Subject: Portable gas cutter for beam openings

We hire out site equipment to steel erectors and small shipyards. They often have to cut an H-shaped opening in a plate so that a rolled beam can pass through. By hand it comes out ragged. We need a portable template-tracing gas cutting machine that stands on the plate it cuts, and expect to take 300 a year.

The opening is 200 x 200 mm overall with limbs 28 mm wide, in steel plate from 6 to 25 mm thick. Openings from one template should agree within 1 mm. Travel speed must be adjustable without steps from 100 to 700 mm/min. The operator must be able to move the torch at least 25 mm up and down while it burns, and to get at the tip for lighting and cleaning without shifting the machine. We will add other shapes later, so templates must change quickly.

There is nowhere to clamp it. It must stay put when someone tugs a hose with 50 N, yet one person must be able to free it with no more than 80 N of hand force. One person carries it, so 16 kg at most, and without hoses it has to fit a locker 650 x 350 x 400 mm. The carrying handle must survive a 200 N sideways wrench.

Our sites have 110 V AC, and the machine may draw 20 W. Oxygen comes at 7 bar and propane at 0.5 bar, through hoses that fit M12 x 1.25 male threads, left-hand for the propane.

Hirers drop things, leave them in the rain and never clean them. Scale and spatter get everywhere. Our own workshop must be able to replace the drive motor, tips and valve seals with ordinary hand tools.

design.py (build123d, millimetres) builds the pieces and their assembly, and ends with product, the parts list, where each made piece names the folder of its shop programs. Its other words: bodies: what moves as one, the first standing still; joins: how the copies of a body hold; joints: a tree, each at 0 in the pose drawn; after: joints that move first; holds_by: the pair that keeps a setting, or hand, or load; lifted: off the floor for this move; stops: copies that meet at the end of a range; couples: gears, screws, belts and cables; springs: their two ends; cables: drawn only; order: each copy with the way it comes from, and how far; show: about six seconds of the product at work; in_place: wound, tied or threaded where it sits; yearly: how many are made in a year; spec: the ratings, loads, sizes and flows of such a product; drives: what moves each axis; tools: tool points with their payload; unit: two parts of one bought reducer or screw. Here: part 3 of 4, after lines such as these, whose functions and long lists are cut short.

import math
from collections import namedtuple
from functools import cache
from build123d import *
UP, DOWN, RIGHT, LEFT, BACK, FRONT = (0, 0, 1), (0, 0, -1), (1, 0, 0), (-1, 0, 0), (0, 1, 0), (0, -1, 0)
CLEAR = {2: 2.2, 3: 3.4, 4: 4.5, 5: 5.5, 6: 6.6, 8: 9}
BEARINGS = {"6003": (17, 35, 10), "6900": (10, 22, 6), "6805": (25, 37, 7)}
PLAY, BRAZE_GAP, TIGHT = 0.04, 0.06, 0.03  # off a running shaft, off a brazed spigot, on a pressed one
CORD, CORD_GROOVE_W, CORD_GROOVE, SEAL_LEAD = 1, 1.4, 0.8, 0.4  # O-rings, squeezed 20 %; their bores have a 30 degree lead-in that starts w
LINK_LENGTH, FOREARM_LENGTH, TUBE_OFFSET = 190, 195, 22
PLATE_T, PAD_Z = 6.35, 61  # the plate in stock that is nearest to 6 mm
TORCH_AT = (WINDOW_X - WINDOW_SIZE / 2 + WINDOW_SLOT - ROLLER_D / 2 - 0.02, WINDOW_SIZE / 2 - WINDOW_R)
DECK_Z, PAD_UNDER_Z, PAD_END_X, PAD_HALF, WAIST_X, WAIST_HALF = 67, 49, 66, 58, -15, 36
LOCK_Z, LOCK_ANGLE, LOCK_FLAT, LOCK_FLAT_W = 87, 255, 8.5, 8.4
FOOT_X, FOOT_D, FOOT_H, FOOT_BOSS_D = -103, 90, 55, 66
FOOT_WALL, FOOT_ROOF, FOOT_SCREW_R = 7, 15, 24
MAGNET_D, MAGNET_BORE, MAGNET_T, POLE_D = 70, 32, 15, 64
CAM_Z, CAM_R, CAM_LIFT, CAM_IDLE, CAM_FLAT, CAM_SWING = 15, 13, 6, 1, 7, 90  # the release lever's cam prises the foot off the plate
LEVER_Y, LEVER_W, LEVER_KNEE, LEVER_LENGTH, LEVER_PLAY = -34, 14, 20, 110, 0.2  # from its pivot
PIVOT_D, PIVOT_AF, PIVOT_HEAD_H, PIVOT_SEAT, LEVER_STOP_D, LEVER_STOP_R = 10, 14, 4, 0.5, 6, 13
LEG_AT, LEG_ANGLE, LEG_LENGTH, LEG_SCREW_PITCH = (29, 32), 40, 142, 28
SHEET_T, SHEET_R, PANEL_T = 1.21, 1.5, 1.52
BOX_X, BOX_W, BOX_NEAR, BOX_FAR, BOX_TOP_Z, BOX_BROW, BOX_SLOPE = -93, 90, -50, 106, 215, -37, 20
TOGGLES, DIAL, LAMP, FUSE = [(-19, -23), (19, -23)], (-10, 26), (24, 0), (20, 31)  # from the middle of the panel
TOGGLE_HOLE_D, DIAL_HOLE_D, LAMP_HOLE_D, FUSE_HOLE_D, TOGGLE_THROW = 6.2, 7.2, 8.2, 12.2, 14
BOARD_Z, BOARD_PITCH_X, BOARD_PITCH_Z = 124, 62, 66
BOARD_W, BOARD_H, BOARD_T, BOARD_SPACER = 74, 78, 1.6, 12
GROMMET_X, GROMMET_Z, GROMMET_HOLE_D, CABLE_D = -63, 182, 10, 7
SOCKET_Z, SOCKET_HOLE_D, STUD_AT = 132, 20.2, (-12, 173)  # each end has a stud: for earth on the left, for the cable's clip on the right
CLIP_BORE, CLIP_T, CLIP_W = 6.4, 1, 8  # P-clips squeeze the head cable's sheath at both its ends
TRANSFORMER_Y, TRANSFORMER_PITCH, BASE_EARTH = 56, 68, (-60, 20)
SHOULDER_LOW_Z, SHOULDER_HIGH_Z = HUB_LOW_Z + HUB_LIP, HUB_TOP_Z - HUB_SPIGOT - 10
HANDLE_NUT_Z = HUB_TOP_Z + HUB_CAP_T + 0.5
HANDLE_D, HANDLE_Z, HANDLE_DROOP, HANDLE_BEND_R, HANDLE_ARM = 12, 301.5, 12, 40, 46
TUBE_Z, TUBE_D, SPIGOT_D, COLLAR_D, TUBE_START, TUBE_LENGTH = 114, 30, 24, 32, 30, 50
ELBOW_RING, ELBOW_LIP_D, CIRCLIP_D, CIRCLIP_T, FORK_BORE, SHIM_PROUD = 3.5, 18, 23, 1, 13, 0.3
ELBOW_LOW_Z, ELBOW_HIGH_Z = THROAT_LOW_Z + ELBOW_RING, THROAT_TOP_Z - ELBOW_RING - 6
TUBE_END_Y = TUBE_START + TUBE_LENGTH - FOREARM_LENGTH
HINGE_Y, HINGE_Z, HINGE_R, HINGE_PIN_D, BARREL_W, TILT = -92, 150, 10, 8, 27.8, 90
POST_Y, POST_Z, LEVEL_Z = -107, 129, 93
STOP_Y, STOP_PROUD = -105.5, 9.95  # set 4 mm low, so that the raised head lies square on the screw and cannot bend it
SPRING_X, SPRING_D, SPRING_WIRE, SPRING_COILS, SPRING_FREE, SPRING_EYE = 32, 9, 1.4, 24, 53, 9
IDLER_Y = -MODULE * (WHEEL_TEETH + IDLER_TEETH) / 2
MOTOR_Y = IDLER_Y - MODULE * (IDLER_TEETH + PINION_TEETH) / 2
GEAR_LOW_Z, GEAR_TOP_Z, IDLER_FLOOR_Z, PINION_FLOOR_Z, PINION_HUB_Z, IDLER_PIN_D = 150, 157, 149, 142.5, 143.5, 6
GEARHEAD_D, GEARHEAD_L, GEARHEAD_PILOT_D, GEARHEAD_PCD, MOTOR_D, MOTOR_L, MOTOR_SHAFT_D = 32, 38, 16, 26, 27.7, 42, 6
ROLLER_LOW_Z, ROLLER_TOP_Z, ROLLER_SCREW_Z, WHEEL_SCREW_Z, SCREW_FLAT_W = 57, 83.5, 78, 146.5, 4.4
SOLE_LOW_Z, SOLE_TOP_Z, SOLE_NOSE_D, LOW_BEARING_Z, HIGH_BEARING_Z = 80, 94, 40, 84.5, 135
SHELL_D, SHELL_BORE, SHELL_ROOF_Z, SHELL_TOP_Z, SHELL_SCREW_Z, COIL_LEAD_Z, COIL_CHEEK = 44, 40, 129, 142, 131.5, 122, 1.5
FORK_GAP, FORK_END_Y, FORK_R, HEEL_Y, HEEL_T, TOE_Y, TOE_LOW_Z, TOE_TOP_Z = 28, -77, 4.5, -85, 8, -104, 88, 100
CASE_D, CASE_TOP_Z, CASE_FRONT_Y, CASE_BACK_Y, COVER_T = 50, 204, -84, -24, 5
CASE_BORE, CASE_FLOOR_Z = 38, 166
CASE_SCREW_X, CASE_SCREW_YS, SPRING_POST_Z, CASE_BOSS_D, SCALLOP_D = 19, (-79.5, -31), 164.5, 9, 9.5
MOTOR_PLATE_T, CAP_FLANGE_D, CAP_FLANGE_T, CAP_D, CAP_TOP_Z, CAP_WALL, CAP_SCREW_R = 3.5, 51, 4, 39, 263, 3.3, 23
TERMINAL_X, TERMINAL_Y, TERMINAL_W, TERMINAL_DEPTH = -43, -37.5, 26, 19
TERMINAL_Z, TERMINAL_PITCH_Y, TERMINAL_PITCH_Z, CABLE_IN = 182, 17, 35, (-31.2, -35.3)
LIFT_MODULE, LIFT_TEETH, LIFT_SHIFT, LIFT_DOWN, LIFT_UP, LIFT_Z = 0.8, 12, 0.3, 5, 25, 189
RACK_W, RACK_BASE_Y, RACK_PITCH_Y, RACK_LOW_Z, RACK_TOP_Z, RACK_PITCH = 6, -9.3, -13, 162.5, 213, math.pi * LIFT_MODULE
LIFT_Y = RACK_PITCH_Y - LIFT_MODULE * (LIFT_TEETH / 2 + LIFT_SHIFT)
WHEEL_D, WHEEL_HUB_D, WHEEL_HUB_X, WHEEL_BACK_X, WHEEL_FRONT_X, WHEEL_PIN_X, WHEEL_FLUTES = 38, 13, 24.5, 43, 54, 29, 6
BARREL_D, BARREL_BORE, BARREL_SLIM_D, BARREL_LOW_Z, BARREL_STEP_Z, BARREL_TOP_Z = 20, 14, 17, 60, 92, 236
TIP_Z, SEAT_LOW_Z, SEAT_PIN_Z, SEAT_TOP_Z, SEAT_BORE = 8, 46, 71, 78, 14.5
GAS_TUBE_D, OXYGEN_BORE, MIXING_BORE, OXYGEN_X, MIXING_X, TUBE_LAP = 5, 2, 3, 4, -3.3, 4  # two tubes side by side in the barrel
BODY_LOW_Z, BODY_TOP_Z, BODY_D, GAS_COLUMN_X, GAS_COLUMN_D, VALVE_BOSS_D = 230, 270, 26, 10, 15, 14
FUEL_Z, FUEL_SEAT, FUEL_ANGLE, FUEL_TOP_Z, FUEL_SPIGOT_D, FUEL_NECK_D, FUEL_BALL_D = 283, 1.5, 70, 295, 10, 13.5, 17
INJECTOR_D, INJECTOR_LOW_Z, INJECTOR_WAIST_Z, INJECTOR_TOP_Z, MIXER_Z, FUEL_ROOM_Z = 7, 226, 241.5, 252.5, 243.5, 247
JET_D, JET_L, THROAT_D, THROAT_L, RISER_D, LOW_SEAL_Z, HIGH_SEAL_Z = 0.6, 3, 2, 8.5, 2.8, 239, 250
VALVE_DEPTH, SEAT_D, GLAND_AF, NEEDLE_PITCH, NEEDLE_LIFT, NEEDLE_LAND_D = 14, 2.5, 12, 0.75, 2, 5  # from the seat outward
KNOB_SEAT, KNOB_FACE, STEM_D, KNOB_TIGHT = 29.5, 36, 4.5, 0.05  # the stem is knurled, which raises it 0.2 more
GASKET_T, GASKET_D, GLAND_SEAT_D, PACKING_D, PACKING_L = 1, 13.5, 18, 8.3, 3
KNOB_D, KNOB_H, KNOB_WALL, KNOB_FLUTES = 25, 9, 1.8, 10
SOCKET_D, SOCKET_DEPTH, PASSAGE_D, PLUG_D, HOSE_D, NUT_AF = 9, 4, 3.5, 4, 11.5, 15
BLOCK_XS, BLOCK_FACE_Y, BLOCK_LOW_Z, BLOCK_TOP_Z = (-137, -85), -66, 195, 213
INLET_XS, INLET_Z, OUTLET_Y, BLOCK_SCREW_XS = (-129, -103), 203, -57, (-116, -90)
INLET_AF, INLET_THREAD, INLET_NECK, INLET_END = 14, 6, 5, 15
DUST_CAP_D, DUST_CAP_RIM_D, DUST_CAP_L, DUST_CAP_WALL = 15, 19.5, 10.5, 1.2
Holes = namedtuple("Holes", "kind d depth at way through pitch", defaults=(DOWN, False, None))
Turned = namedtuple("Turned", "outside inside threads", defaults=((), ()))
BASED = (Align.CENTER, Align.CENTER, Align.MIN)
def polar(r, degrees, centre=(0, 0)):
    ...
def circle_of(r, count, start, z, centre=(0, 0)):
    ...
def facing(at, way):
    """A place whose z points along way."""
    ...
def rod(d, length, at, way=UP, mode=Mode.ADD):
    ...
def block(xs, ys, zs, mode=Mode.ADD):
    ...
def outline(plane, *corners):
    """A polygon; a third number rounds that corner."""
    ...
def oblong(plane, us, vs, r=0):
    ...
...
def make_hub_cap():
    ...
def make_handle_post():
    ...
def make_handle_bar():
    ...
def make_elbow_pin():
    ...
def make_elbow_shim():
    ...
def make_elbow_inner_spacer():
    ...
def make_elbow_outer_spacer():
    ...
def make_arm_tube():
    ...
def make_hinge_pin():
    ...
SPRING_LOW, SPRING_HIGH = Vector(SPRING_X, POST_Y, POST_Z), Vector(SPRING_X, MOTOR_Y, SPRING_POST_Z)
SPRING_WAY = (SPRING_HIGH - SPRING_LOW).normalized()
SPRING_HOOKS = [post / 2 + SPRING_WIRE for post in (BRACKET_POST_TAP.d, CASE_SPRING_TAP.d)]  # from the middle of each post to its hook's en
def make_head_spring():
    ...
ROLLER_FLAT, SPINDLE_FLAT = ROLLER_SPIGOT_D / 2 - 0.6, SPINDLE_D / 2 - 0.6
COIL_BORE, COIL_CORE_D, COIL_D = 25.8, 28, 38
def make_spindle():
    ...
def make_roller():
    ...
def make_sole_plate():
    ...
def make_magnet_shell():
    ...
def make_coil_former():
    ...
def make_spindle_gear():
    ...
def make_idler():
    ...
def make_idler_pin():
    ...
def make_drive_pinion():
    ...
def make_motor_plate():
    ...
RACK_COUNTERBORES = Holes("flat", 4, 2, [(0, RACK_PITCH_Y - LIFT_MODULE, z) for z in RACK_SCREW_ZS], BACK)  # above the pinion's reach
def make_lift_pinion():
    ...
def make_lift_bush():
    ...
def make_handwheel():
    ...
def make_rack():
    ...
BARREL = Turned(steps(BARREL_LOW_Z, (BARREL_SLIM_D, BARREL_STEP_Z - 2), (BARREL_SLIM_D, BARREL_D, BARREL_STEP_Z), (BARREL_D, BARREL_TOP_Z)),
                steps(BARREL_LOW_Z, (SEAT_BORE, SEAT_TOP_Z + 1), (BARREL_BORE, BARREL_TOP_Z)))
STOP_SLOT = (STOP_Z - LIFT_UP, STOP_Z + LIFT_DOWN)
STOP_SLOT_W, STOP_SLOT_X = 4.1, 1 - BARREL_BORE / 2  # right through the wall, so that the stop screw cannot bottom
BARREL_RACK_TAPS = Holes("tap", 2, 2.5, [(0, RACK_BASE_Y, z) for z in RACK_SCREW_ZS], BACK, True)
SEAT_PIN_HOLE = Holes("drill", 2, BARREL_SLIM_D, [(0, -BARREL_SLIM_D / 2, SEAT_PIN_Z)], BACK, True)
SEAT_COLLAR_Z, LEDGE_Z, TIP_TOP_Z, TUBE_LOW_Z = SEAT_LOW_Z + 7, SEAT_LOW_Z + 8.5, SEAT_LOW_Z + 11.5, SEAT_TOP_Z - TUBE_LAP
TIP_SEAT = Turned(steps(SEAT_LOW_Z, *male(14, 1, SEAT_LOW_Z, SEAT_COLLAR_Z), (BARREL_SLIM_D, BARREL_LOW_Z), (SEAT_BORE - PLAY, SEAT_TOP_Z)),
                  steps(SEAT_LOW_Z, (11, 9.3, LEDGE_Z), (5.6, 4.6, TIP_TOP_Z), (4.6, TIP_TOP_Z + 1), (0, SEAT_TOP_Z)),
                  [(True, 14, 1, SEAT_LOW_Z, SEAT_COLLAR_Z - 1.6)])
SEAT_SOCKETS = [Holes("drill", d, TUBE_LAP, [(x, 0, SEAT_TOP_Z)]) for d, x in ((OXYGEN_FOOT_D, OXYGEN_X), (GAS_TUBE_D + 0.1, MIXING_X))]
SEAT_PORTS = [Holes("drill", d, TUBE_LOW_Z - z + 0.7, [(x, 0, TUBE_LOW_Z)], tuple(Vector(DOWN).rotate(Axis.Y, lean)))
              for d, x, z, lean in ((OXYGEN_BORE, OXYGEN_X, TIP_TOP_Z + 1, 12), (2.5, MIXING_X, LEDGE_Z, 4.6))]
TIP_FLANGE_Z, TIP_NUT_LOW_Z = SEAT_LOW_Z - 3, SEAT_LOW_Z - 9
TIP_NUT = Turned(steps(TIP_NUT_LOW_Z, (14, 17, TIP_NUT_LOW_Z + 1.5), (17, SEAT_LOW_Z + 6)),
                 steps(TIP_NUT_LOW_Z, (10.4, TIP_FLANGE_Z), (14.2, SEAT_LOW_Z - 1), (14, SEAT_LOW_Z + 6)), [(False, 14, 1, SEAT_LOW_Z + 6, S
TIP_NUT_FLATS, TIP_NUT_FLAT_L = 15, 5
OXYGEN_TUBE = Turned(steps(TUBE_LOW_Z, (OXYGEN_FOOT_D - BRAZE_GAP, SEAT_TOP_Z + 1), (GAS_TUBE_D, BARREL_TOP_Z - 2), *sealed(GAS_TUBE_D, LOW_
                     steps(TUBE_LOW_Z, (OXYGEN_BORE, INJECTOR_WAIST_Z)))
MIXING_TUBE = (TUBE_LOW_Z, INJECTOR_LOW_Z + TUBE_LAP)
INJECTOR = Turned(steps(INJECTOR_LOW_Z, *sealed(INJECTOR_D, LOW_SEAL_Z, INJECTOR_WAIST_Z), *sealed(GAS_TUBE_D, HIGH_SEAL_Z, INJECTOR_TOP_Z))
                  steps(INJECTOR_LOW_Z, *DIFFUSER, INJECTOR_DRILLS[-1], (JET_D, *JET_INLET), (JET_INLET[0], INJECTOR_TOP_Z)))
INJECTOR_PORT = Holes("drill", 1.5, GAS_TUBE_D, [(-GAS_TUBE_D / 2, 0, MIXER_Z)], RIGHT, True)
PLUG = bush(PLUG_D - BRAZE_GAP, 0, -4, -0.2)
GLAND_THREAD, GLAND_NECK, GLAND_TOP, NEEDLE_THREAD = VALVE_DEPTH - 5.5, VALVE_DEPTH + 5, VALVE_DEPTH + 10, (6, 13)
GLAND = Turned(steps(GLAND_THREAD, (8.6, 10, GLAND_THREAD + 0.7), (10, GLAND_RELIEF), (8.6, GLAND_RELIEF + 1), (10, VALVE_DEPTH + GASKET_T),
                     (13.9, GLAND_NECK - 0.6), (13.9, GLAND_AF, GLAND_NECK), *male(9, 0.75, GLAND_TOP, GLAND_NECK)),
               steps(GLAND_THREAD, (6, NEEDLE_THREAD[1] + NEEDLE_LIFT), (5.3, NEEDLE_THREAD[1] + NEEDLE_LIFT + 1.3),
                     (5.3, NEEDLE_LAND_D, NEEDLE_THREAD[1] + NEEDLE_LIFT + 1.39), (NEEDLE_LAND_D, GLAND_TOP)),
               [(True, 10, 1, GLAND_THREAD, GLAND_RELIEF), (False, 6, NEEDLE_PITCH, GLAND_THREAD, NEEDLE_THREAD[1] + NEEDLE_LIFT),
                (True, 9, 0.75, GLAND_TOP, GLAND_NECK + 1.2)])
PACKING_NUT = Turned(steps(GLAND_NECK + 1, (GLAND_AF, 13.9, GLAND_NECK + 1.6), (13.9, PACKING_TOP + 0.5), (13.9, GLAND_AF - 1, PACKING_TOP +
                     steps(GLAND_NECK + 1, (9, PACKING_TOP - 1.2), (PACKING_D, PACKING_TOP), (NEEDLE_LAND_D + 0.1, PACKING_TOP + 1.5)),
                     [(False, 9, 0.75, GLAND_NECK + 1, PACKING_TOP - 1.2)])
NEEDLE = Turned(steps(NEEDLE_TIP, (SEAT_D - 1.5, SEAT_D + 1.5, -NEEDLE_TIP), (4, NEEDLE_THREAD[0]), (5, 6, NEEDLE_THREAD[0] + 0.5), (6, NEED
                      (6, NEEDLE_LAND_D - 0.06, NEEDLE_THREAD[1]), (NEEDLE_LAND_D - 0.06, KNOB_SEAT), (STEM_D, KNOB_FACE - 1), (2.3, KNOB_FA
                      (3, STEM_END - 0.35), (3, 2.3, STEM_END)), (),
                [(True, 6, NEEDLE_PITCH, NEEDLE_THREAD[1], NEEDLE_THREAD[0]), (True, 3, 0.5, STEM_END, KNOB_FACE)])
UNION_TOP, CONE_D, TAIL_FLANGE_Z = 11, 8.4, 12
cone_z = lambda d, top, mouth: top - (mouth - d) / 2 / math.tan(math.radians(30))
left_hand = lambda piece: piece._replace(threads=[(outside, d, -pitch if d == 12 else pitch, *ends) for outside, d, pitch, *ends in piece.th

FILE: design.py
UNION = Turned(steps(-SOCKET_DEPTH, (SOCKET_D - BRAZE_GAP, 0), (12, 1.5), *male(12, 1.25, UNION_TOP, 1.5)),
               steps(-SOCKET_DEPTH, (4.5, round(cone_z(4.5, UNION_TOP, CONE_D), 2)), (4.5, CONE_D, UNION_TOP)), [(True, 12, 1.25, UNION_TOP, 3.5)])
NUT_LOW, NUT_LIP, NUT_TOP, TAIL_TOP, FERRULE_LOW, FERRULE_TOP = 3.5, TAIL_FLANGE_Z + 2, TAIL_FLANGE_Z + 4.5, 31, 18, 36
HOSE_TAIL = Turned(steps(round(cone_z(5.5, UNION_TOP, CONE_D), 2), (5.5, CONE_D, UNION_TOP), (CONE_D, TAIL_FLANGE_Z), (10.4, NUT_LIP), (7, FERRULE_LOW + 2),
                         (6, 22.5), (7, 6, 25.5), (6, 27), (7, 5.6, TAIL_TOP)), steps(round(cone_z(5.5, UNION_TOP, CONE_D), 2), (4, TAIL_TOP)))
UNION_NUT = Turned(steps(NUT_LOW, (NUT_AF, 17.4, NUT_LOW + 0.7), (17.4, NUT_TOP - 1.1), (17.4, NUT_AF - 1, NUT_TOP)),
                   steps(NUT_LOW, (12, TAIL_FLANGE_Z - 0.5), (12.2, NUT_LIP), (7.3, NUT_TOP)), [(False, 12, 1.25, NUT_LOW, TAIL_FLANGE_Z - 0.5)])
FUEL_UNION = left_hand(UNION)
FERRULE_D, CRIMPS = 13.5, 8
FERRULE = Turned(steps(FERRULE_LOW, (FERRULE_D, FERRULE_TOP)), steps(FERRULE_LOW, (7, FERRULE_LOW + 1.5), (HOSE_D + 0.1, FERRULE_TOP)))
# The supply's inlets have the same thread and cone, and a hexagon to hold against. They screw in on copper washers, and so stay half-hard.
OXYGEN_INLET = Turned(steps(-INLET_THREAD, (8.6, 10, 0.7 - INLET_THREAD), (10, -0.8), (8.6, 0.2), (10, GASKET_T), (16.2, INLET_NECK - 0.6),
                            (16.2, INLET_AF, INLET_NECK), *male(12, 1.25, INLET_END, INLET_NECK)),
                      steps(-INLET_THREAD, (PASSAGE_D, round(cone_z(PASSAGE_D, INLET_END, CONE_D), 2)), (PASSAGE_D, CONE_D, INLET_END)),
                      [(True, 12, 1.25, INLET_END, INLET_NECK + 2), (True, 10, 1, -INLET_THREAD, -0.8)])
FUEL_INLET = left_hand(OXYGEN_INLET)

INLETS, OUTLETS = [(x, BLOCK_FACE_Y, INLET_Z) for x in INLET_XS], [(x, OUTLET_Y, BLOCK_TOP_Z) for x in INLET_XS]
BLOCK_INLET_TAPS = Holes("tap", 10, INLET_THREAD + 1.5, INLETS, BACK, False, 1)
BLOCK_SCREW_HOLES = Holes("drill", CLEAR[4], BOX_NEAR - BLOCK_FACE_Y, [(x, BLOCK_FACE_Y, INLET_Z) for x in BLOCK_SCREW_XS], BACK, True)
BLOCK_TOP_HOLES = [Holes("flat", SOCKET_D, SOCKET_DEPTH, OUTLETS), Holes("drill", PASSAGE_D, BLOCK_TOP_Z - INLET_Z, OUTLETS)]


def make_barrel():
    with BuildPart() as barrel:
        revolve(profile(BARREL))
        block((-10, 10), (-BARREL_D, RACK_BASE_Y), (RACK_LOW_Z - 0.1, RACK_TOP_Z + 0.1), Mode.SUBTRACT)
        with BuildSketch(Plane.YZ.offset(STOP_SLOT_X)):
            with Locations((0, sum(STOP_SLOT) / 2)):
                SlotCenterToCenter(LIFT_UP + LIFT_DOWN, STOP_SLOT_W, 90)
        extrude(amount=-BARREL_D / 2, mode=Mode.SUBTRACT)
        drill(BARREL_RACK_TAPS, SEAT_PIN_HOLE)
    return barrel.part


def make_tip_seat():
    with BuildPart() as seat:
        revolve(profile(TIP_SEAT))
        for side in (-1, 1):
            block((-10, 10), (side * TIP_NUT_FLATS / 2, side * 10), (SEAT_LOW_Z, SEAT_TOP_Z), Mode.SUBTRACT)
        drill(*SEAT_SOCKETS, *SEAT_PORTS, SEAT_PIN_HOLE)
    return seat.part


def make_tip_nut():
    with BuildPart() as nut:
        revolve(profile(TIP_NUT))
        for side in (-1, 1):
            block((side * TIP_NUT_FLATS / 2, side * 10), (-10, 10), (0, TIP_NUT_LOW_Z + TIP_NUT_FLAT_L), Mode.SUBTRACT)
    return nut.part


def make_oxygen_tube():
    with BuildPart() as tube:
        revolve(profile(OXYGEN_TUBE))
    return tube.part


def make_mixing_tube():
    with BuildPart() as tube:
        for d, mode in ((GAS_TUBE_D, Mode.ADD), (MIXING_BORE, Mode.SUBTRACT)):
            rod(d, MIXING_TUBE[1] - MIXING_TUBE[0], (0, 0, MIXING_TUBE[0]), UP, mode)
    return tube.part

def make_injector():
    with BuildPart() as injector:
        revolve(profile(INJECTOR))
        drill(INJECTOR_PORT)
    return injector.part


def make_plug():
    with BuildPart() as plug:
        revolve(profile(PLUG))
    return plug.part


def make_gland():
    with BuildPart() as gland:
        revolve(profile(GLAND))
        extrude(hexagon(GLAND_AF, 0), GLAND_TOP, mode=Mode.INTERSECT)
    return gland.part


def make_needle():
    with BuildPart() as needle:
        revolve(profile(NEEDLE))
    return needle.part


def make_packing_nut():
    with BuildPart() as nut:
        revolve(profile(PACKING_NUT))
        extrude(hexagon(GLAND_AF, 0), KNOB_SEAT, mode=Mode.INTERSECT)
    return nut.part


def make_union():
    with BuildPart() as union:
        revolve(profile(UNION))
    return union.part


def make_fuel_union():
    with BuildPart() as union:
        revolve(profile(FUEL_UNION))
    return union.part


def make_oxygen_inlet():
    with BuildPart() as inlet:
        revolve(profile(OXYGEN_INLET))
        extrude(hexagon(INLET_AF, 0), INLET_END, both=True, mode=Mode.INTERSECT)
    return inlet.part


def make_fuel_inlet():
    with BuildPart() as inlet:
        revolve(profile(FUEL_INLET))
        extrude(hexagon(INLET_AF, 0), INLET_END, both=True, mode=Mode.INTERSECT)
    return inlet.part


def make_inlet_block():
    with BuildPart() as body:
        block(BLOCK_XS, (BLOCK_FACE_Y, BOX_NEAR), (BLOCK_LOW_Z, BLOCK_TOP_Z))
        drill(BLOCK_INLET_TAPS, BLOCK_SCREW_HOLES, *BLOCK_TOP_HOLES)
    return body.part


def make_valve_knob():
    r, low, lean = KNOB_D / 2, KNOB_FACE - KNOB_H, 0.25
    with BuildPart() as knob:
        revolve(outline(Plane.XZ, (0, KNOB_SEAT), (3.7, KNOB_SEAT), (3.9, KNOB_FACE - KNOB_WALL, 0.8), (r - 2.5 - lean, KNOB_FACE - KNOB_WALL, 1), (r - 2.5, low),
                        (r, low), (r - lean, KNOB_FACE, 2), (0, KNOB_FACE)))
        with Locations((0, 0, low)), PolarLocations(r + 2.3, KNOB_FLUTES, 180 / KNOB_FLUTES):
            Cone(3.1, 3.1 + lean, KNOB_H, align=BASED, mode=Mode.SUBTRACT)
        rod(STEM_D - KNOB_TIGHT, KNOB_FACE - KNOB_SEAT, (0, 0, KNOB_SEAT), UP, Mode.SUBTRACT)
    return knob.part


# ---------------------------------------------------------------- bought parts

HEADS = {"ISO4762": {2: (3.8, 2, 1.5), 4: (7, 4, 3), 6: (10, 6, 5)}, "ISO7045": {3: (5.6, 2.4, 0), 4: (8, 3.1, 0), 5: (9.5, 3.7, 0)},
         "ISO7380": {8: (14, 4.4, 5)}, "ISO10642": {3: (6.72, 1.86, 2), 8: (17.92, 4.96, 5)}}
NUTS = {3: (5.5, 2.4), 4: (7, 3.2), 5: (8, 4.7), 6: (10, 5.2), 12: (18, 10.8)}
SPRING_WASHERS, BLOCK_WASHER_T = {3: (5.6, 3.1, 1), 4: (7, 4.1, 1.2)}, 0.8


def hex_body(af, high, bore=0):
    corner, c = af / math.cos(math.radians(30)) / 2 + 0.02, 0.06 * af
    with BuildPart() as body:
        revolve(outline(Plane.XZ, (bore / 2, 0), (af / 2 - 0.1, 0), (corner, c), (corner, high - c), (af / 2 - 0.1, high), (bore / 2, high)))
        extrude(hexagon(af, 0), high, mode=Mode.INTERSECT)
    return body.part


@cache
def make_screw(standard, d, length):
    tip = [(0, -length), (0.39 * d, -length), (d / 2, 0.11 * d - length)]
    with BuildPart() as screw:
        if standard == "ISO4026":
            revolve(outline(Plane.XZ, *tip, (d / 2, 0), (0, 0)))
            extrude(hexagon(d / 2, 0), -0.39 * length, mode=Mode.SUBTRACT)
        elif standard == "ISO4017":
            revolve(outline(Plane.XZ, *tip, (d / 2, 0), (0, 0)))
            add(hex_body(NUTS[d][0], 4))
        else:
            across, high, key = HEADS[standard][d]
            r, top = across / 2, 0 if standard == "ISO10642" else high
            head = {"ISO4762": [(d / 2, 0), (r, 0), (r, high, 0.1 * d)], "ISO7045": [(d / 2, 0), (r, 0), (r, high, 0.58 * high)],
                    "ISO7380": [(d / 2, 0), (r, 0), (r, 0.35 * high, 1), (0.55 * r, high, 2)], "ISO10642": [(d / 2, -high), (r, 0)]}[standard]
            revolve(outline(Plane.XZ, *tip, *head, (0, top)))
            if key:
                extrude(hexagon(key, top), -0.55 * high, mode=Mode.SUBTRACT)
            else:
                for wide, long in ((0.1, 0.45), (0.45, 0.1)):
                    block((-wide * d, wide * d), (-long * d, long * d), (0.45 * high, high), Mode.SUBTRACT)
    return screw.part


def make_dome_nut():
    with BuildPart() as nut:
        add(hex_body(13, 6.4))
        revolve(outline(Plane.XZ, (0, 6), (6.15, 6), (6.15, 16, 6.1), (0, 16)))
        rod(8, 9.6, (0, 0, 0), UP, Mode.SUBTRACT)
    return nut.part


def make_ring(d, bore, high):
    with BuildPart() as ring:
        Cylinder(d / 2, high, align=BASED)
        Hole(bore / 2)
    return ring.part


def make_round(*lengths, z=0, bore=0):
    with BuildPart() as part:
        revolve(profile(Turned(steps(z, *lengths), steps(z, (bore, lengths[-1][-1])) if bore else ())))
    return part.part


def make_bearing(size):
    """Inner and outer ring."""
    bore, d, width = BEARINGS[size]
    split = bore + 0.32 * (d - bore)
    return make_round((split, width), bore=bore), make_round((d, width), bore=split + 0.5)


def make_circlip():
    with BuildPart() as clip:
        add(make_ring(CIRCLIP_D, 18.4, CIRCLIP_T))
        block((0, 15), (-2.5, 2.5), (0, CIRCLIP_T), Mode.SUBTRACT)
    return clip.part


def make_o_ring(bore):
    with BuildPart() as ring:
        Torus(bore / 2 + 0.1 - CORD / 2, CORD / 2)
    return ring.part


def make_hose_tail():
    with BuildPart() as tail:
        revolve(profile(HOSE_TAIL))
    return tail.part


def make_union_nut(notched=False):
    """A notch in its corners tells the left-hand thread."""
    with BuildPart() as nut:
        revolve(profile(UNION_NUT))
        extrude(hexagon(NUT_AF, 0), NUT_TOP, mode=Mode.INTERSECT)
        if notched:
            middle = (NUT_LOW + NUT_TOP) / 2
            revolve(outline(Plane.XZ, (NUT_AF / 2 + 0.3, middle), (NUT_AF / 2 + 2, middle - 1), (NUT_AF / 2 + 2, middle + 1)), mode=Mode.SUBTRACT)
    return nut.part


def make_ferrule():
    with BuildPart() as ferrule:
        revolve(profile(FERRULE))
        for at in circle_of(FERRULE_D / 2 + 0.6, CRIMPS, 180 / CRIMPS, FERRULE_LOW + 3):
            rod(2, FERRULE_TOP - FERRULE_LOW, at, UP, Mode.SUBTRACT)
    return ferrule.part


def make_dust_cap():
    r, rim, bore, face = DUST_CAP_D / 2, DUST_CAP_RIM_D / 2, 12 / 2 - 0.04, INLET_END + DUST_CAP_WALL
    with BuildPart() as cap:
        revolve(outline(Plane.XZ, (0, INLET_END), (bore, INLET_END), (bore, face - DUST_CAP_L), (r - 0.3, face - DUST_CAP_L, 0.5), (r, INLET_END, 0.8),
                        (rim, INLET_END), (rim, face, 0.5), (1.6, face), (0, face - 0.4)))
    return cap.part


def make_cable_clip(screw):
    """A P-clip, screwed shut; the cable runs along x."""
    reach = clip_reach(screw)
    with BuildPart() as clip:
        block((-CLIP_W / 2, CLIP_W / 2), (-screw - 0.5, reach), (0, 2 * CLIP_T))
        for d, mode in ((2 * CLIP_R, Mode.ADD), (CLIP_BORE, Mode.SUBTRACT)):
            rod(d, CLIP_W, (-CLIP_W / 2, reach, CLIP_R), RIGHT, mode)
        Hole(CLEAR[screw] / 2)
    return clip.part


INLINE_PLUG = (4.5, 6, 17)


def make_inline_plug():
    """Plug and socket, mated."""
    thick, wide, long = INLINE_PLUG
    with BuildPart() as plug:
        Box(thick - 1, wide - 1, long)
        Box(thick, wide, long / 2, align=BASED)
    return plug.part


def make_grommet(hole, bore, wall):
    with BuildPart() as grommet:
        revolve(outline(Plane.XZ, (bore / 2, -wall - 1.5), (hole / 2 + 0.6, -wall - 1.5), (hole / 2 + 0.6, -wall), (hole / 2, -wall), (hole / 2, 0),
                        (hole / 2 + 1.5, 0), (hole / 2 + 1.5, 2.5, 1.5), (bore / 2, 2.5)))
    return grommet.part


def make_bush(hole, bore, long):
    """Rubber, 0.2 larger than its hole."""
    with BuildPart() as sleeve:
        revolve(outline(Plane.XZ, (bore / 2, -long), (hole / 2 + 0.1, -long), (hole / 2 + 0.1, 0), (hole / 2 + 1, 0), (hole / 2 + 1, 2, 1), (bore / 2, 2)))
    return sleeve.part


def tags(places, z, long):
    for x, y in places:
        block((x - 1.4, x + 1.4), (y - 0.3, y + 0.3), (z, z + long))


TOGGLE_PIVOT, TOGGLE_TAG_Z, TOGGLE_TAGS = 5, -16, [(x, y) for y in (-4.7, 0, 4.7) for x in (-2.4, 2.4)]
TAG_T, LUG_SHEET, WASHER_T = 0.5, 0.8, 0.5
POT_TAG_Z, POT_TAGS, LAMP_TAG_Z, FUSE_TAG_Z, TWO_TAGS = -15, [(-5, 5), (0, 6.5), (5, 5)], -24, -32, [(0, -2.5), (0, 2.5)]
SOCKET_TAG_Z, SOCKET_TAGS = -16, [polar(4.5, a) for a in (210, 330, 90)]
TRANSFORMER_TAG_Z, TRANSFORMER_TAGS = 46, [(x, y) for y in (-18, 18) for x in (-10, 10)]


def make_toggle_switch():
    with BuildPart() as switch:
        block((-6.4, 6.4), (-6.6, 6.6), (TOGGLE_TAG_Z + 5, -PANEL_T))
        rod(6, 7.3 + PANEL_T, (0, 0, -PANEL_T))
        rod(4.4, 7, (0, 0, 1), UP, Mode.SUBTRACT)
        tags(TOGGLE_TAGS, TOGGLE_TAG_Z, 5)
    return switch.part


def make_toggle_lever():
    with BuildPart() as lever:
        Sphere(2.15)
        revolve(outline(Plane.XZ, (0, 0), (1, 0), (1.6, 19, 1.3), (0, 19)))
    return lever.part


def make_potentiometer():
    with BuildPart() as pot:
        rod(17, 9, (0, 0, -PANEL_T - TAG_T), DOWN)
        rod(7, 5 + PANEL_T + TAG_T, (0, 0, -PANEL_T - TAG_T))
        rod(6.06, 12, (0, 0, -6), UP, Mode.SUBTRACT)
        tags(POT_TAGS, POT_TAG_Z, 5)
    return pot.part


def make_speed_knob():
    with BuildPart() as knob:
        revolve(outline(Plane.XZ, (3, 6), (12.5, 6), (12.5, 8.5), (10.5, 9.5), (9.5, 22, 1.5), (0, 22), (0, 18), (3, 18)))
        with Locations((0, 0, 10)), PolarLocations(11.8, 8):
            Cylinder(2.6, 13, align=BASED, mode=Mode.SUBTRACT)
    return knob.part


def make_panel_fitting(cap_d, cap_h, neck, tag_z):
    """A lamp or fuse holder with a black cap."""
    with BuildPart() as fitting:
        revolve(outline(Plane.XZ, (0, tag_z + 5), (neck / 2, tag_z + 5), (neck / 2, 0), (cap_d / 2, 0), (cap_d / 2 - 0.6, cap_h, 1.2), (0, cap_h)))
        tags(TWO_TAGS, tag_z, 5)
    return fitting.part


def make_mains_socket():
    with BuildPart() as socket:
        revolve(outline(Plane.XZ, (0, -10), (10, -10), (10, 0), (11.5, 0), (11.5, 2), (10, 2), (10, 9), (8.3, 9), (8.3, 0), (0, 0)))
        for at in SOCKET_TAGS:
            rod(2.4, 7 - SOCKET_TAG_Z, (*at, SOCKET_TAG_Z))
    return socket.part


def make_transformer():
    with BuildPart() as transformer:
        block((-28.5, 28.5), (-11, 11), (0, 49))
        extrude(oblong(Plane.XY.offset(9), (-18, 18), (-21, 21), 5), 31)
        extrude(oblong(Plane.XY, (-TRANSFORMER_PITCH / 2 - 6, TRANSFORMER_PITCH / 2 + 6), (-9, 9), 4), 1)
        tags(TRANSFORMER_TAGS, 40, TRANSFORMER_TAG_Z - 40)
        with GridLocations(TRANSFORMER_PITCH, 1, 2, 1):
            Hole(CLEAR[4] / 2)
    return transformer.part


def make_earth_lug(screw):
    with BuildPart() as lug:
        add(make_ring(2 * screw + 0.5, screw + 0.3, LUG_SHEET))
        block((0.8 * screw, 3.5 * screw), (-screw / 2, screw / 2), (0, LUG_SHEET))
        block((2.2 * screw, 3.5 * screw), (-screw / 2, screw / 2), (0, 3))
    return lug.part


def make_earth_tag():
    with BuildPart() as tag:
        add(make_ring(12, 7.2, TAG_T))
        block((5, 14), (-2.4, 2.4), (0, TAG_T))
    return tag.part


GEARHEAD_TOP_Z = CASE_FLOOR_Z + GEARHEAD_L
MOTOR_TOP_Z, SHAFT_FLAT = GEARHEAD_TOP_Z + MOTOR_L, 2.5
GEARHEAD_TAPS = Holes("tap", 3, 5, circle_of(GEARHEAD_PCD / 2, 4, 45, CASE_FLOOR_Z), UP)
MOTOR_TAGS = [(-9, -5), (-9, 5)]


def make_gearhead():
    with BuildPart() as case:
        revolve(profile(Turned(steps(CASE_FLOOR_Z - 3, (GEARHEAD_PILOT_D - 0.02, CASE_FLOOR_Z), (GEARHEAD_D, GEARHEAD_TOP_Z)),
                               steps(CASE_FLOOR_Z - 3, (MOTOR_SHAFT_D + 0.04, CASE_FLOOR_Z + 9), (26, GEARHEAD_TOP_Z - 1.5), (8, GEARHEAD_TOP_Z)))))
        drill(GEARHEAD_TAPS)
    return case.part


def make_gearhead_output():
    with BuildPart() as shaft:
        add(make_round((MOTOR_SHAFT_D - 0.01, CASE_FLOOR_Z + 9.05), (25, GEARHEAD_TOP_Z - 1.6), z=PINION_HUB_Z + 0.3))
        block((SHAFT_FLAT, 5), (-5, 5), (PINION_HUB_Z, GEAR_TOP_Z), Mode.SUBTRACT)
    return shaft.part


def make_motor_stator():
    with BuildPart() as stator:
        revolve(profile(Turned(steps(GEARHEAD_TOP_Z, (MOTOR_D, MOTOR_TOP_Z - 4)), steps(GEARHEAD_TOP_Z, (3 + PLAY, GEARHEAD_TOP_Z + 4), (19, MOTOR_TOP_Z - 4)))))
    return stator.part


def make_brush_cap():
    with BuildPart() as cap:
        add(make_round((MOTOR_D, MOTOR_TOP_Z), (10, MOTOR_TOP_Z + 2), z=MOTOR_TOP_Z - 4, bore=3 + PLAY))
        tags(MOTOR_TAGS, MOTOR_TOP_Z, 3)
    return cap.part


def make_motor_rotor():
    return make_round((3, GEARHEAD_TOP_Z + 4.05), (18.4, MOTOR_TOP_Z - 11), (8, MOTOR_TOP_Z - 4.05), (3, MOTOR_TOP_Z + 1.5), z=GEARHEAD_TOP_Z - 1.2)


TIP_SHOULDER_Z = SEAT_LOW_Z + 5


def make_cutting_tip():
    with BuildPart() as tip:
        revolve(outline(Plane.XZ, (0.6, TIP_Z), (3.6, TIP_Z), (5, TIP_Z + 14), (5, TIP_FLANGE_Z), (6.2, TIP_FLANGE_Z), (6.2, SEAT_LOW_Z - 0.5),
                        (5.5, SEAT_LOW_Z - 0.5), (5.5, SEAT_LOW_Z), (5, TIP_SHOULDER_Z), (2.8, TIP_SHOULDER_Z),
                        (2.8, LEDGE_Z), (2.3, TIP_TOP_Z), (1.25, TIP_TOP_Z), (1.25, TIP_Z + 10), (0.6, TIP_Z + 8)))
        for low, high in zip(circle_of(2.3, 6, 0, TIP_Z - 0.5), circle_of(3.9, 6, 0, TIP_SHOULDER_Z + 0.5)):
            rod(1.1, (Vector(high) - Vector(low)).length, low, Vector(high) - Vector(low), Mode.SUBTRACT)
    return tip.part


BUNDLE = [(-6, 0), (6, 0), (0, 7.6)]  # oxygen hose, fuel hose and head cable in a tie


def make_cable_tie():
    with BuildPart() as tie:
        extrude(outline(Plane.XY, (-12.7, -6.7, 6.6), (12.7, -6.7, 6.6), (12.7, 3.6, 3.5), (0, 14.2, 4.4), (-12.7, 3.6, 3.5)), 1.5, both=True)
        extrude(outline(Plane.XY, (-11.7, -5.7, 5.6), (11.7, -5.7, 5.6), (11.7, 3.1, 2.5), (0, 12.9, 3.4), (-11.7, 3.1, 2.5)), 2, both=True, mode=Mode.SUBTRACT)
        block((-2, 2), (-9.7, -6.2), (-2.2, 2.2))
    return tie.part


# ---------------------------------------------------------------- places

SHOULDER_ANGLE, ELBOW_ANGLE = arm_angles(*TORCH_AT)
LINK_AT = Rot(0, 0, SHOULDER_ANGLE)
ARM_AT = Pos(*TORCH_AT) * Rot(0, 0, SHOULDER_ANGLE + ELBOW_ANGLE - 90)
ELBOW_AT = ARM_AT * Pos(-TUBE_OFFSET, -FOREARM_LENGTH)
TUBE_AT = ARM_AT * Plane((0, TUBE_END_Y - TUBE_LENGTH, TUBE_Z), x_dir=RIGHT, z_dir=BACK).location
MESHED = Rot(0, 0, -90)  # every wheel has a tooth toward the hinge
SPINDLE_AT, IDLER_AT, DRIVE_AT = ARM_AT * MESHED, ARM_AT * Pos(0, IDLER_Y), ARM_AT * Pos(*MOTOR_AT)
LIFT_AT = ARM_AT * Plane((0, LIFT_Y, LIFT_Z), x_dir=BACK, z_dir=RIGHT).location
FUEL_VALVE_AT = ARM_AT * Pos(*FUEL_AT) * Rot(0, 0, FUEL_ANGLE)
VALVES = [ARM_AT * facing(CUTTING_VALVE, RIGHT), ARM_AT * facing(PREHEAT_VALVE, VALVE_WAY), FUEL_VALVE_AT * facing(FUEL_VALVE, RIGHT)]
INLET_PLACES = [Plane(at, x_dir=UP, z_dir=FRONT).location for at in INLETS]
PIVOT_AT = facing((FOOT_X - FOOT_D / 2, 0, CAM_Z), LEFT)
LEVER_AT = Pos(-LEVER_PLAY - PLATE_T, 0) * Plane(PIVOT_AT.position, x_dir=BACK, z_dir=RIGHT).location
UNIONS = [ARM_AT * Pos(*OXYGEN_AT, BODY_TOP_Z), ARM_AT * Pos(*FUEL_AT, FUEL_TOP_Z), *[Pos(at) for at in OUTLETS]]
LEGS = [Pos(LEG_AT[0], side * LEG_AT[1], PAD_UNDER_Z) * Rot(0, 0, side * LEG_ANGLE) for side in (-1, 1)]
PANEL_AT = PANEL.location * Pos(0, 0, PANEL_T)
TOGGLE_PLACES, DIAL_AT, LAMP_AT, FUSE_AT = [PANEL_AT * Pos(*at) for at in TOGGLES], PANEL_AT * Pos(*DIAL), PANEL_AT * Pos(*LAMP), PANEL_AT * Pos(*FUSE)
TOGGLE_LEANS = (0, -TOGGLE_THROW)
WALL_Y = BOX_NEAR + SHEET_T
BOARD_AT = Plane((BOX_X, WALL_Y + BOARD_SPACER, BOARD_Z), x_dir=LEFT, z_dir=BACK).location
SOCKET_AT = Plane((BOX_X, BOX_FAR, SOCKET_Z), x_dir=LEFT, z_dir=BACK).location
EARTH_AT = Plane((BOX_XS[0], *STUD_AT), x_dir=BACK, z_dir=RIGHT).location
CLIP_STUD_AT = Plane((BOX_XS[1], *STUD_AT), x_dir=FRONT, z_dir=LEFT).location
BOX_CLIP_AT, HEAD_CLIP_AT = CLIP_STUD_AT * Pos(0, 0, SHEET_T), ARM_AT * Plane(CASE_CLIP_TAP.at[0], x_dir=UP, z_dir=LEFT).location
HEAD_PLUGS = [ARM_AT * Pos(TERMINAL_X + INLINE_PLUG[0] / 2, TERMINAL_Y + side * 7, TERMINAL_Z) for side in (-1, 1)]  # motor and coil
BASE_EARTH_AT = Pos(*BASE_EARTH, DECK_Z) * Rot(0, 0, 90)
HEAD_EARTH_AT = ARM_AT * Plane(CASE_EARTH_TAP.at[0], x_dir=BACK, z_dir=LEFT).location
TRANSFORMER_AT = Pos(BOX_X, TRANSFORMER_Y, DECK_Z)
COVER_AT = ARM_AT * Plane((TERMINAL_X, TERMINAL_Y, TERMINAL_Z), x_dir=FRONT, z_dir=LEFT).location
TIES = [Plane((-79, -60, 329), x_dir=(3, -2, -1), z_dir=(2, 1, 4)).location, Plane((180, 106, 358), x_dir=(-10, 8, -7), z_dir=(-1, 4, 6)).location]


def screwed_in(holes, proud=0):
    """Places of the screws in these holes, their heads proud of the mouths."""
    return [facing(Vector(at) - Vector(holes.way) * proud, -Vector(holes.way)) for at in holes.at]


def point(place, *at):
    return [round(v, 3) for v in (place * Pos(*at)).position]


def way(place, *direction):
    return [round(v, 5) for v in (place * Pos(*direction)).position - place.position]


if __name__ == "__main__":
    pan, cap, grub = (lambda d, length, standard=standard: make_screw(standard, d, length) for standard in ("ISO7045", "ISO4762", "ISO4026"))
    nut = lambda d: hex_body(*NUTS[d], d)
    leg, box_end, plug, needle, gland, packing_nut = make_leg(), make_box_end(), make_plug(), make_needle(), make_gland(), make_packing_nut()
    valve_knob, dust_cap, union, tail, union_nut, ferrule = make_valve_knob(), make_dust_cap(), make_union(), make_hose_tail(), make_union_nut(), make_ferrule()
    packing, stud, inline_plug = make_ring(PACKING_D, NEEDLE_LAND_D - 0.1, PACKING_L), make_round((4, 12)), make_inline_plug()
    washer_3, washer_4, block_washer = make_ring(*SPRING_WASHERS[3]), make_ring(*SPRING_WASHERS[4]), make_ring(9, 4.3, BLOCK_WASHER_T)
    case_seats, cap_seats = screwed_in(HEAD_CASE_TAPS, COVER_T), screwed_in(CASE_CAP_TAPS, MOTOR_PLATE_T + CAP_FLANGE_T)
    holder_seats = screwed_in(HEAD_HOLDER_TAPS, COVER_T + 0.1)
    shoulder_bearing, elbow_bearing, spindle_bearing = make_bearing("6003"), make_bearing("6900"), make_bearing("6805")
    magnet, toggle, lever, o_ring = make_ring(MAGNET_D, MAGNET_BORE, MAGNET_T), make_toggle_switch(), make_toggle_lever(), make_o_ring(GAS_TUBE_D)
    nut_3, nut_4, nut_6, thin_nut_6, spacer = nut(3), nut(4), nut(6), hex_body(10, 3.2, 6), hex_body(7, BOARD_SPACER, 4)
    fuel_union, fuel_union_nut, gasket = make_fuel_union(), make_union_nut(True), make_ring(GASKET_D, 10.2, GASKET_T)
    lug, lock_washer, tie = make_earth_lug(4), make_ring(8, 4.3, WASHER_T), make_cable_tie()
    clinch_3, clinch_4, dowel = make_round((4.2, 0), (6.3, 1.5), z=-0.9, bore=3), make_round((5.4, 0), (7.9, 2), z=-0.9, bore=4), make_round((3, 8))
    assembly = Compound(children=[
        Location() * make_base(),  # Base-1
        Pos(FOOT_X, 0) * make_foot(),  # Foot-1
        *[Pos(FOOT_X, 0, FOOT_ROOM_Z - k * MAGNET_T) * magnet for k in (1, 2)],  # Foot magnet
        Pos(FOOT_X, 0) * make_pole_disc(),  # Pole disc-1
        facing((FOOT_X, 0, 1.2), DOWN) * make_screw("ISO10642", 8, 50),  # Pole screw-1
        LEVER_AT * make_release_lever(),  # Release lever-1
        PIVOT_AT * make_lever_pivot(),  # Lever pivot-1
        Pos(FOOT_X, 0) * screwed_in(FOOT_STOP_HOLE, -FOOT_WALL)[0] * make_round((LEVER_STOP_D, 14)),  # Lever stop pin-1
        *[place * cap(6, 20) for place in screwed_in(BASE_FOOT_HOLES)],  # Foot screw
        *[place * leg for place in LEGS],  # Leg
        *[facing((x, y, PAD_UNDER_Z - PLATE_T), DOWN) * cap(6, 16) for x, y, _ in LEG_SCREWS],  # Leg screw
        *[place * facing((LEG_LENGTH, 0, 4 - PAD_UNDER_Z), DOWN) * make_screw("ISO4017", 6, 20) for place in LEGS],  # Levelling bolt
        *[place * facing((LEG_LENGTH, 0, -LEG_DROP - PLATE_T), DOWN) * nut_6 for place in LEGS],  # Levelling nut
        Pos(0, 0, PAD_Z) * make_template(),  # Template-1
        *[place * make_screw("ISO7380", 8, 25) for place in screwed_in(BASE_TEMPLATE_TAPS, PLATE_T)],  # Template bolt
        Location() * make_box_wrap(),  # Box wrap-1
        *[Plane.YZ.offset(x).location * box_end for x in (BOX_XS[0], LUG_XS[1])],  # Box end
        *[place * pan(4, 8) for holes in BASE_BOX_TAPS for place in screwed_in(holes, SHEET_T)],  # Box screw
        *[PANEL.location * facing((*at, -SHEET_T), DOWN) * clinch_3 for at in PANEL_SCREWS],  # Panel clinch nut
        *[facing((x, WALL_Y, INLET_Z), BACK) * clinch_4 for x in BLOCK_SCREW_XS],  # Block clinch nut
        PANEL.location * make_panel(),  # Panel-1
        *[PANEL_AT * Pos(*at) * pan(3, 6) for at in PANEL_SCREWS],  # Panel screw
        *[place * toggle for place in TOGGLE_PLACES],  # Toggle switch
        *[place * Pos(0, 0, TOGGLE_PIVOT) * Rot(lean, 0, 0) * lever for place, lean in zip(TOGGLE_PLACES, TOGGLE_LEANS)],  # Toggle lever
        *[place * thin_nut_6 for place in TOGGLE_PLACES],  # Toggle nut
        LAMP_AT * facing((0, 0, -PANEL_T), DOWN) * hex_body(13, 4, 8),  # Lamp nut-1
        DIAL_AT * Pos(0, 0, -PANEL_T - TAG_T) * make_earth_tag(),  # Panel earth tag-1
        DIAL_AT * make_potentiometer(),  # Potentiometer-1
        DIAL_AT * make_round((6, 18), z=-5.95),  # Potentiometer shaft-1
        DIAL_AT * make_ring(22, 7.2, 1),  # Dial washer-1
        DIAL_AT * Pos(0, 0, 1) * hex_body(10, 2.5, 7),  # Dial nut-1
        DIAL_AT * make_speed_knob(),  # Speed knob-1
        LAMP_AT * make_panel_fitting(11.5, 7, 8, LAMP_TAG_Z),  # Pilot lamp-1
        FUSE_AT * make_panel_fitting(14, 8, 12, FUSE_TAG_Z),  # Fuse holder-1
        FUSE_AT * facing((0, 0, -PANEL_T), DOWN) * hex_body(15, 3, 12),  # Fuse holder nut-1
        BOARD_AT * make_control_board(),  # Control board-1
        *[facing((x, WALL_Y, z), BACK) * spacer for x, z in BOARD_SCREWS],  # Board spacer
        *[facing((x, WALL_Y + BOARD_SPACER + BOARD_T, z), BACK) * pan(4, 6) for x, z in BOARD_SCREWS],  # Board screw
        *[facing((x, BOX_NEAR, z), FRONT) * pan(4, 6) for x, z in BOARD_SCREWS],  # Wall screw
        TRANSFORMER_AT * make_transformer(),  # Transformer-1
        *[place * pan(4, 6) for place in screwed_in(BASE_TRANSFORMER_TAPS, 1)],  # Transformer screw
        SOCKET_AT * make_mains_socket(),  # Mains socket-1
        SOCKET_AT * facing((0, 0, -SHEET_T), DOWN) * hex_body(23, 3.5, 20),  # Socket nut-1
        EARTH_AT * stud,  # Earth stud-1
        *[place * lug for place in (EARTH_AT * Pos(0, 0, SHEET_T), BASE_EARTH_AT)],  # Earth lug
        *[place * Pos(0, 0, LUG_SHEET) * lock_washer for place in (EARTH_AT * Pos(0, 0, SHEET_T), BASE_EARTH_AT)],  # Earth lock washer
        EARTH_AT * Pos(0, 0, SHEET_T + LUG_SHEET + WASHER_T) * nut_4,  # Earth nut-1

        BASE_EARTH_AT * Pos(0, 0, LUG_SHEET + WASHER_T) * pan(4, 6),  # Base earth screw-1
        facing((GROMMET_X, BOX_NEAR, GROMMET_Z), FRONT) * make_grommet(GROMMET_HOLE_D, CABLE_D, SHEET_T),  # Box grommet-1
        CLIP_STUD_AT * stud,  # Clip stud-1
        BOX_CLIP_AT * make_cable_clip(4),  # Box cable clip-1
        BOX_CLIP_AT * Pos(0, 0, 2 * CLIP_T) * nut_4,  # Clip nut-1
        Location() * make_inlet_block(),  # Inlet block-1
        *[place * block_washer for place in screwed_in(BLOCK_SCREW_HOLES)],  # Block washer
        *[place * cap(4, 25) for place in screwed_in(BLOCK_SCREW_HOLES, BLOCK_WASHER_T)],  # Block screw
        *[place * gasket for place in INLET_PLACES],  # Inlet washer
        INLET_PLACES[0] * make_oxygen_inlet(),  # Oxygen inlet-1
        INLET_PLACES[1] * make_fuel_inlet(),  # Fuel inlet-1
        *[place * dust_cap for place in INLET_PLACES],  # Dust cap
        Rot(0, 0, LOCK_ANGLE) * make_shoulder_shaft(),  # Shoulder shaft-1
        screwed_in(BASE_LOCK_TAP)[0] * grub(8, 16),  # Shaft lock screw-1
        *[Pos(0, 0, z) * shoulder_bearing[0] for z in (SHOULDER_LOW_Z, SHOULDER_HIGH_Z)],  # Shoulder bearing inner
        *[Pos(0, 0, z) * shoulder_bearing[1] for z in (SHOULDER_LOW_Z, SHOULDER_HIGH_Z)],  # Shoulder bearing outer
        Location() * make_shoulder_inner_spacer(),  # Shoulder inner spacer-1
        Location() * make_shoulder_outer_spacer(),  # Shoulder outer spacer-1
        Location() * make_clamp_sleeve(),  # Clamp sleeve-1
        Location() * make_handle_post(),  # Handle post-1
        Pos(0, 0, HANDLE_Z) * make_handle_bar(),  # Handle bar-1
        Pos(0, 0, HANDLE_NUT_Z) * nut(12),  # Handle nut-1
        LINK_AT * make_link(),  # Link-1
        LINK_AT * make_hub_cap(),  # Hub cap-1
        *[LINK_AT * place * pan(3, 10) for place in screwed_in(HUB_CAP_HOLES)],  # Hub cap screw
        ELBOW_AT * make_elbow_pin(),  # Elbow pin-1
        ELBOW_AT * Pos(0, 0, ELBOW_WASHER_Z) * make_ring(24, 8.4, 2),  # Elbow washer-1
        ELBOW_AT * Pos(0, 0, ELBOW_NUT_Z) * make_dome_nut(),  # Elbow nut-1
        ELBOW_AT * make_elbow_shim(),  # Elbow shim-1
        *[ELBOW_AT * Pos(0, 0, z) * elbow_bearing[0] for z in (ELBOW_HIGH_Z, ELBOW_LOW_Z)],  # Elbow bearing inner
        *[ELBOW_AT * Pos(0, 0, z) * elbow_bearing[1] for z in (ELBOW_HIGH_Z, ELBOW_LOW_Z)],  # Elbow bearing outer
        ELBOW_AT * make_elbow_inner_spacer(),  # Elbow inner spacer-1
        ELBOW_AT * make_elbow_outer_spacer(),  # Elbow outer spacer-1
        ELBOW_AT * Pos(0, 0, ELBOW_LOW_Z - CIRCLIP_T) * make_circlip(),  # Elbow circlip-1
        ELBOW_AT * make_knuckle(),  # Knuckle-1
        TUBE_AT * make_arm_tube(),  # Arm tube-1
        *[TUBE_AT * place * cap(4, 10) for place in screwed_in(TUBE_HOLES)],  # Tube screw
        ARM_AT * make_bracket(),  # Bracket-1
        ARM_AT * facing((0, HINGE_Y, HINGE_Z), RIGHT) * make_hinge_pin(),  # Hinge pin-1
        ARM_AT * Pos(0, HINGE_Y, HINGE_Z + (HINGE_PIN_D - PLAY) / 2 + 5) * grub(4, 5),  # Hinge lock screw-1
        ARM_AT * screwed_in(BRACKET_STOP_TAP, STOP_PROUD)[0] * pan(4, 20),  # Tilt stop screw-1
        ARM_AT * facing((0, TOE_Y - 16, LEVEL_Z), FRONT) * grub(4, 16),  # Level screw-1
        ARM_AT * facing((SPRING_X + 2.5, POST_Y, POST_Z), RIGHT) * pan(5, 30),  # Bracket spring post-1
        ARM_AT * screwed_in(BRACKET_LEVEL_TAP)[0] * nut_4,  # Bracket nut-1
        ARM_AT * screwed_in(BRACKET_POST_TAP)[0] * nut(5),  # Post nut-1
        ARM_AT * facing((SPRING_X + 2.5, MOTOR_Y, SPRING_POST_Z), RIGHT) * pan(4, 12),  # Head spring post-1
        ARM_AT * Plane(SPRING_LOW - SPRING_WAY * SPRING_HOOKS[0], x_dir=SPRING_WAY.cross(Vector(RIGHT)), z_dir=SPRING_WAY).location * make_head_spring(),  # Head spring-1
        ARM_AT * make_head_body(),  # Head body-1
        ARM_AT * make_sole_plate(),  # Sole plate-1
        ARM_AT * make_magnet_shell(),  # Magnet shell-1
        ARM_AT * screwed_in(HEAD_SHELL_HOLE)[0] * pan(3, 8),  # Shell screw-1
        ARM_AT * make_coil_former(),  # Coil former-1
        ARM_AT * Pos(0, 0, SOLE_TOP_Z + COIL_CHEEK) * make_ring(COIL_D, COIL_CORE_D, SHELL_ROOF_Z - SOLE_TOP_Z - 2 * COIL_CHEEK),  # Coil winding-1
        *[ARM_AT * Pos(0, 0, z) * spindle_bearing[0] for z in (LOW_BEARING_Z, HIGH_BEARING_Z)],  # Spindle bearing inner
        *[ARM_AT * Pos(0, 0, z) * spindle_bearing[1] for z in (LOW_BEARING_Z, HIGH_BEARING_Z)],  # Spindle bearing outer
        SPINDLE_AT * make_spindle(),  # Spindle-1
        SPINDLE_AT * make_roller(),  # Roller-1
        SPINDLE_AT * facing((ROLLER_FLAT + 4, 0, ROLLER_SCREW_Z), RIGHT) * grub(4, 4),  # Roller set screw-1
        SPINDLE_AT * make_spindle_gear(),  # Spindle gear-1
        SPINDLE_AT * facing((SPINDLE_FLAT + 5, 0, WHEEL_SCREW_Z), RIGHT) * grub(4, 5),  # Gear set screw-1
        IDLER_AT * MESHED * make_idler(),  # Idler-1
        IDLER_AT * make_idler_pin(),  # Idler pin-1
        DRIVE_AT * MESHED * make_drive_pinion(),  # Drive pinion-1
        DRIVE_AT * MESHED * facing((SHAFT_FLAT + 3, 0, PINION_HUB_Z + 3), RIGHT) * grub(3, 3),  # Pinion set screw-1
        ARM_AT * make_gear_case(),  # Gear case-1
        *[ARM_AT * Pos(x, y, z - 4.8) * dowel for x, y, z in DOWELS],  # Case dowel
        *[ARM_AT * place * washer_3 for place in case_seats],  # Case washer
        *[ARM_AT * place * Pos(0, 0, SPRING_WASHERS[3][2]) * pan(3, 12) for place in case_seats],  # Case screw
        DRIVE_AT * make_gearhead(),  # Gearhead-1
        DRIVE_AT * MESHED * make_gearhead_output(),  # Gearhead output-1
        DRIVE_AT * make_motor_stator(),  # Motor stator-1
        DRIVE_AT * make_brush_cap(),  # Brush cap-1
        DRIVE_AT * make_motor_rotor(),  # Motor rotor-1
        *[ARM_AT * place * make_screw("ISO10642", 3, 10) for place in screwed_in(CASE_GEARHEAD_HOLES)],  # Gearhead screw
        DRIVE_AT * make_motor_plate(),  # Motor plate-1
        DRIVE_AT * make_motor_cap(),  # Motor cap-1
        *[ARM_AT * place * washer_3 for place in cap_seats],  # Cap washer
        *[ARM_AT * place * Pos(0, 0, SPRING_WASHERS[3][2]) * pan(3, 16) for place in cap_seats],  # Cap screw
        HEAD_EARTH_AT * make_earth_lug(3),  # Head earth lug-1
        HEAD_EARTH_AT * Pos(0, 0, LUG_SHEET) * make_ring(6, 3.2, WASHER_T),  # Head earth washer-1
        HEAD_EARTH_AT * Pos(0, 0, LUG_SHEET + WASHER_T) * pan(3, 6),  # Head earth screw-1
        HEAD_CLIP_AT * make_cable_clip(3),  # Head cable clip-1
        HEAD_CLIP_AT * Pos(0, 0, 2 * CLIP_T) * pan(3, 8),  # Clip screw-1
        *[place * Rot(turn, 0, 0) * inline_plug for place, turn in zip(HEAD_PLUGS, (0, 180))],  # Head plug
        COVER_AT * make_terminal_cover(),  # Terminal cover-1
        *[ARM_AT * place * pan(3, 6) for place in screwed_in(CASE_COVER_TAPS, PANEL_T)],  # Cover screw
        ARM_AT * screwed_in(CASE_CABLE_HOLE)[0] * make_bush(GROMMET_HOLE_D, CABLE_D, 8),  # Head cable bush-1
        ARM_AT * screwed_in(HEAD_LEAD_HOLE)[0] * make_bush(HEAD_LEAD_HOLE.d, 3, 5.3),  # Coil lead bush-1
        ARM_AT * screwed_in(CASE_LEAD_HOLE)[0] * make_bush(CASE_LEAD_HOLE.d, 3, 10),  # Coil lead sleeve-1
        ARM_AT * screwed_in(CASE_WIRE_HOLE)[0] * make_bush(CASE_WIRE_HOLE.d, 2.6, 12),  # Motor lead sleeve-1
        ARM_AT * make_torch_holder(),  # Torch holder-1
        *[ARM_AT * place * washer_4 for place in holder_seats],  # Holder washer
        *[ARM_AT * place * Pos(0, 0, SPRING_WASHERS[4][2]) * pan(4, 12) for place in holder_seats],  # Holder screw
        ARM_AT * screwed_in(HOLDER_CLAMP_TAP)[0] * pan(4, 14),  # Friction screw-1
        ARM_AT * screwed_in(HOLDER_STOP_TAP)[0] * pan(4, 8),  # Lift stop screw-1
        LIFT_AT * make_lift_pinion(),  # Lift pinion-1
        LIFT_AT * make_lift_bush(),  # Lift bush-1
        LIFT_AT * make_handwheel(),  # Handwheel-1
        LIFT_AT * facing((-6, 0, WHEEL_PIN_X), RIGHT) * make_round((2.04, 12), bore=1.2),  # Handwheel pin-1
        ARM_AT * make_barrel(),  # Barrel-1
        ARM_AT * make_rack(),  # Rack-1
        *[ARM_AT * place * cap(2, 5) for place in screwed_in(RACK_COUNTERBORES, -RACK_COUNTERBORES.depth)],  # Rack screw
        ARM_AT * Pos(OXYGEN_X, 0) * make_oxygen_tube(),  # Oxygen tube-1
        ARM_AT * Pos(*MIXING_AT) * make_mixing_tube(),  # Mixing tube-1
        *[ARM_AT * Pos(x, 0, z) * o_ring for x, z in ((OXYGEN_X, LOW_SEAL_Z), (MIXING_X, HIGH_SEAL_Z))],  # Oxygen seal
        ARM_AT * Pos(*MIXING_AT, LOW_SEAL_Z) * make_o_ring(INJECTOR_D),  # Fuel seal-1
        ARM_AT * facing((0, -8, SEAT_PIN_Z), BACK) * make_round((2.04, 16), bore=1.2),  # Seat pin-1
        ARM_AT * make_tip_seat(),  # Tip seat-1
        ARM_AT * make_cutting_tip(),  # Cutting tip-1
        ARM_AT * make_tip_nut(),  # Tip nut-1
        ARM_AT * make_valve_body(),  # Valve body-1
        ARM_AT * Pos(*MIXING_AT) * make_injector(),  # Injector-1
        FUEL_VALVE_AT * make_fuel_valve(),  # Fuel valve-1
        *[ARM_AT * facing(*mouth) * plug for mouth in ((CROSS_MOUTH, CROSS_WAY), (FUEL_MOUTH, LEFT))],  # Plug
        *[place * gland for place in VALVES],  # Gland
        *[place * Pos(0, 0, VALVE_DEPTH) * gasket for place in VALVES],  # Gland washer
        *[place * needle for place in VALVES],  # Needle
        *[place * Pos(0, 0, GLAND_TOP) * packing for place in VALVES],  # Needle seal
        *[place * packing_nut for place in VALVES],  # Packing nut
        *[place * valve_knob for place in VALVES[:2]],  # Oxygen knob
        VALVES[2] * valve_knob,  # Fuel knob-1
        *[place * Pos(0, 0, KNOB_FACE) * nut_3 for place in VALVES],  # Knob nut
        *[place * union for place in UNIONS[::2]],  # Union
        *[place * fuel_union for place in UNIONS[1::2]],  # Fuel union
        *[place * tail for place in UNIONS],  # Hose tail
        *[place * union_nut for place in UNIONS[::2]],  # Union nut
        *[place * fuel_union_nut for place in UNIONS[1::2]],  # Fuel union nut
        *[place * ferrule for place in UNIONS],  # Ferrule
        *[place * tie for place in TIES],  # Cable tie
    ])
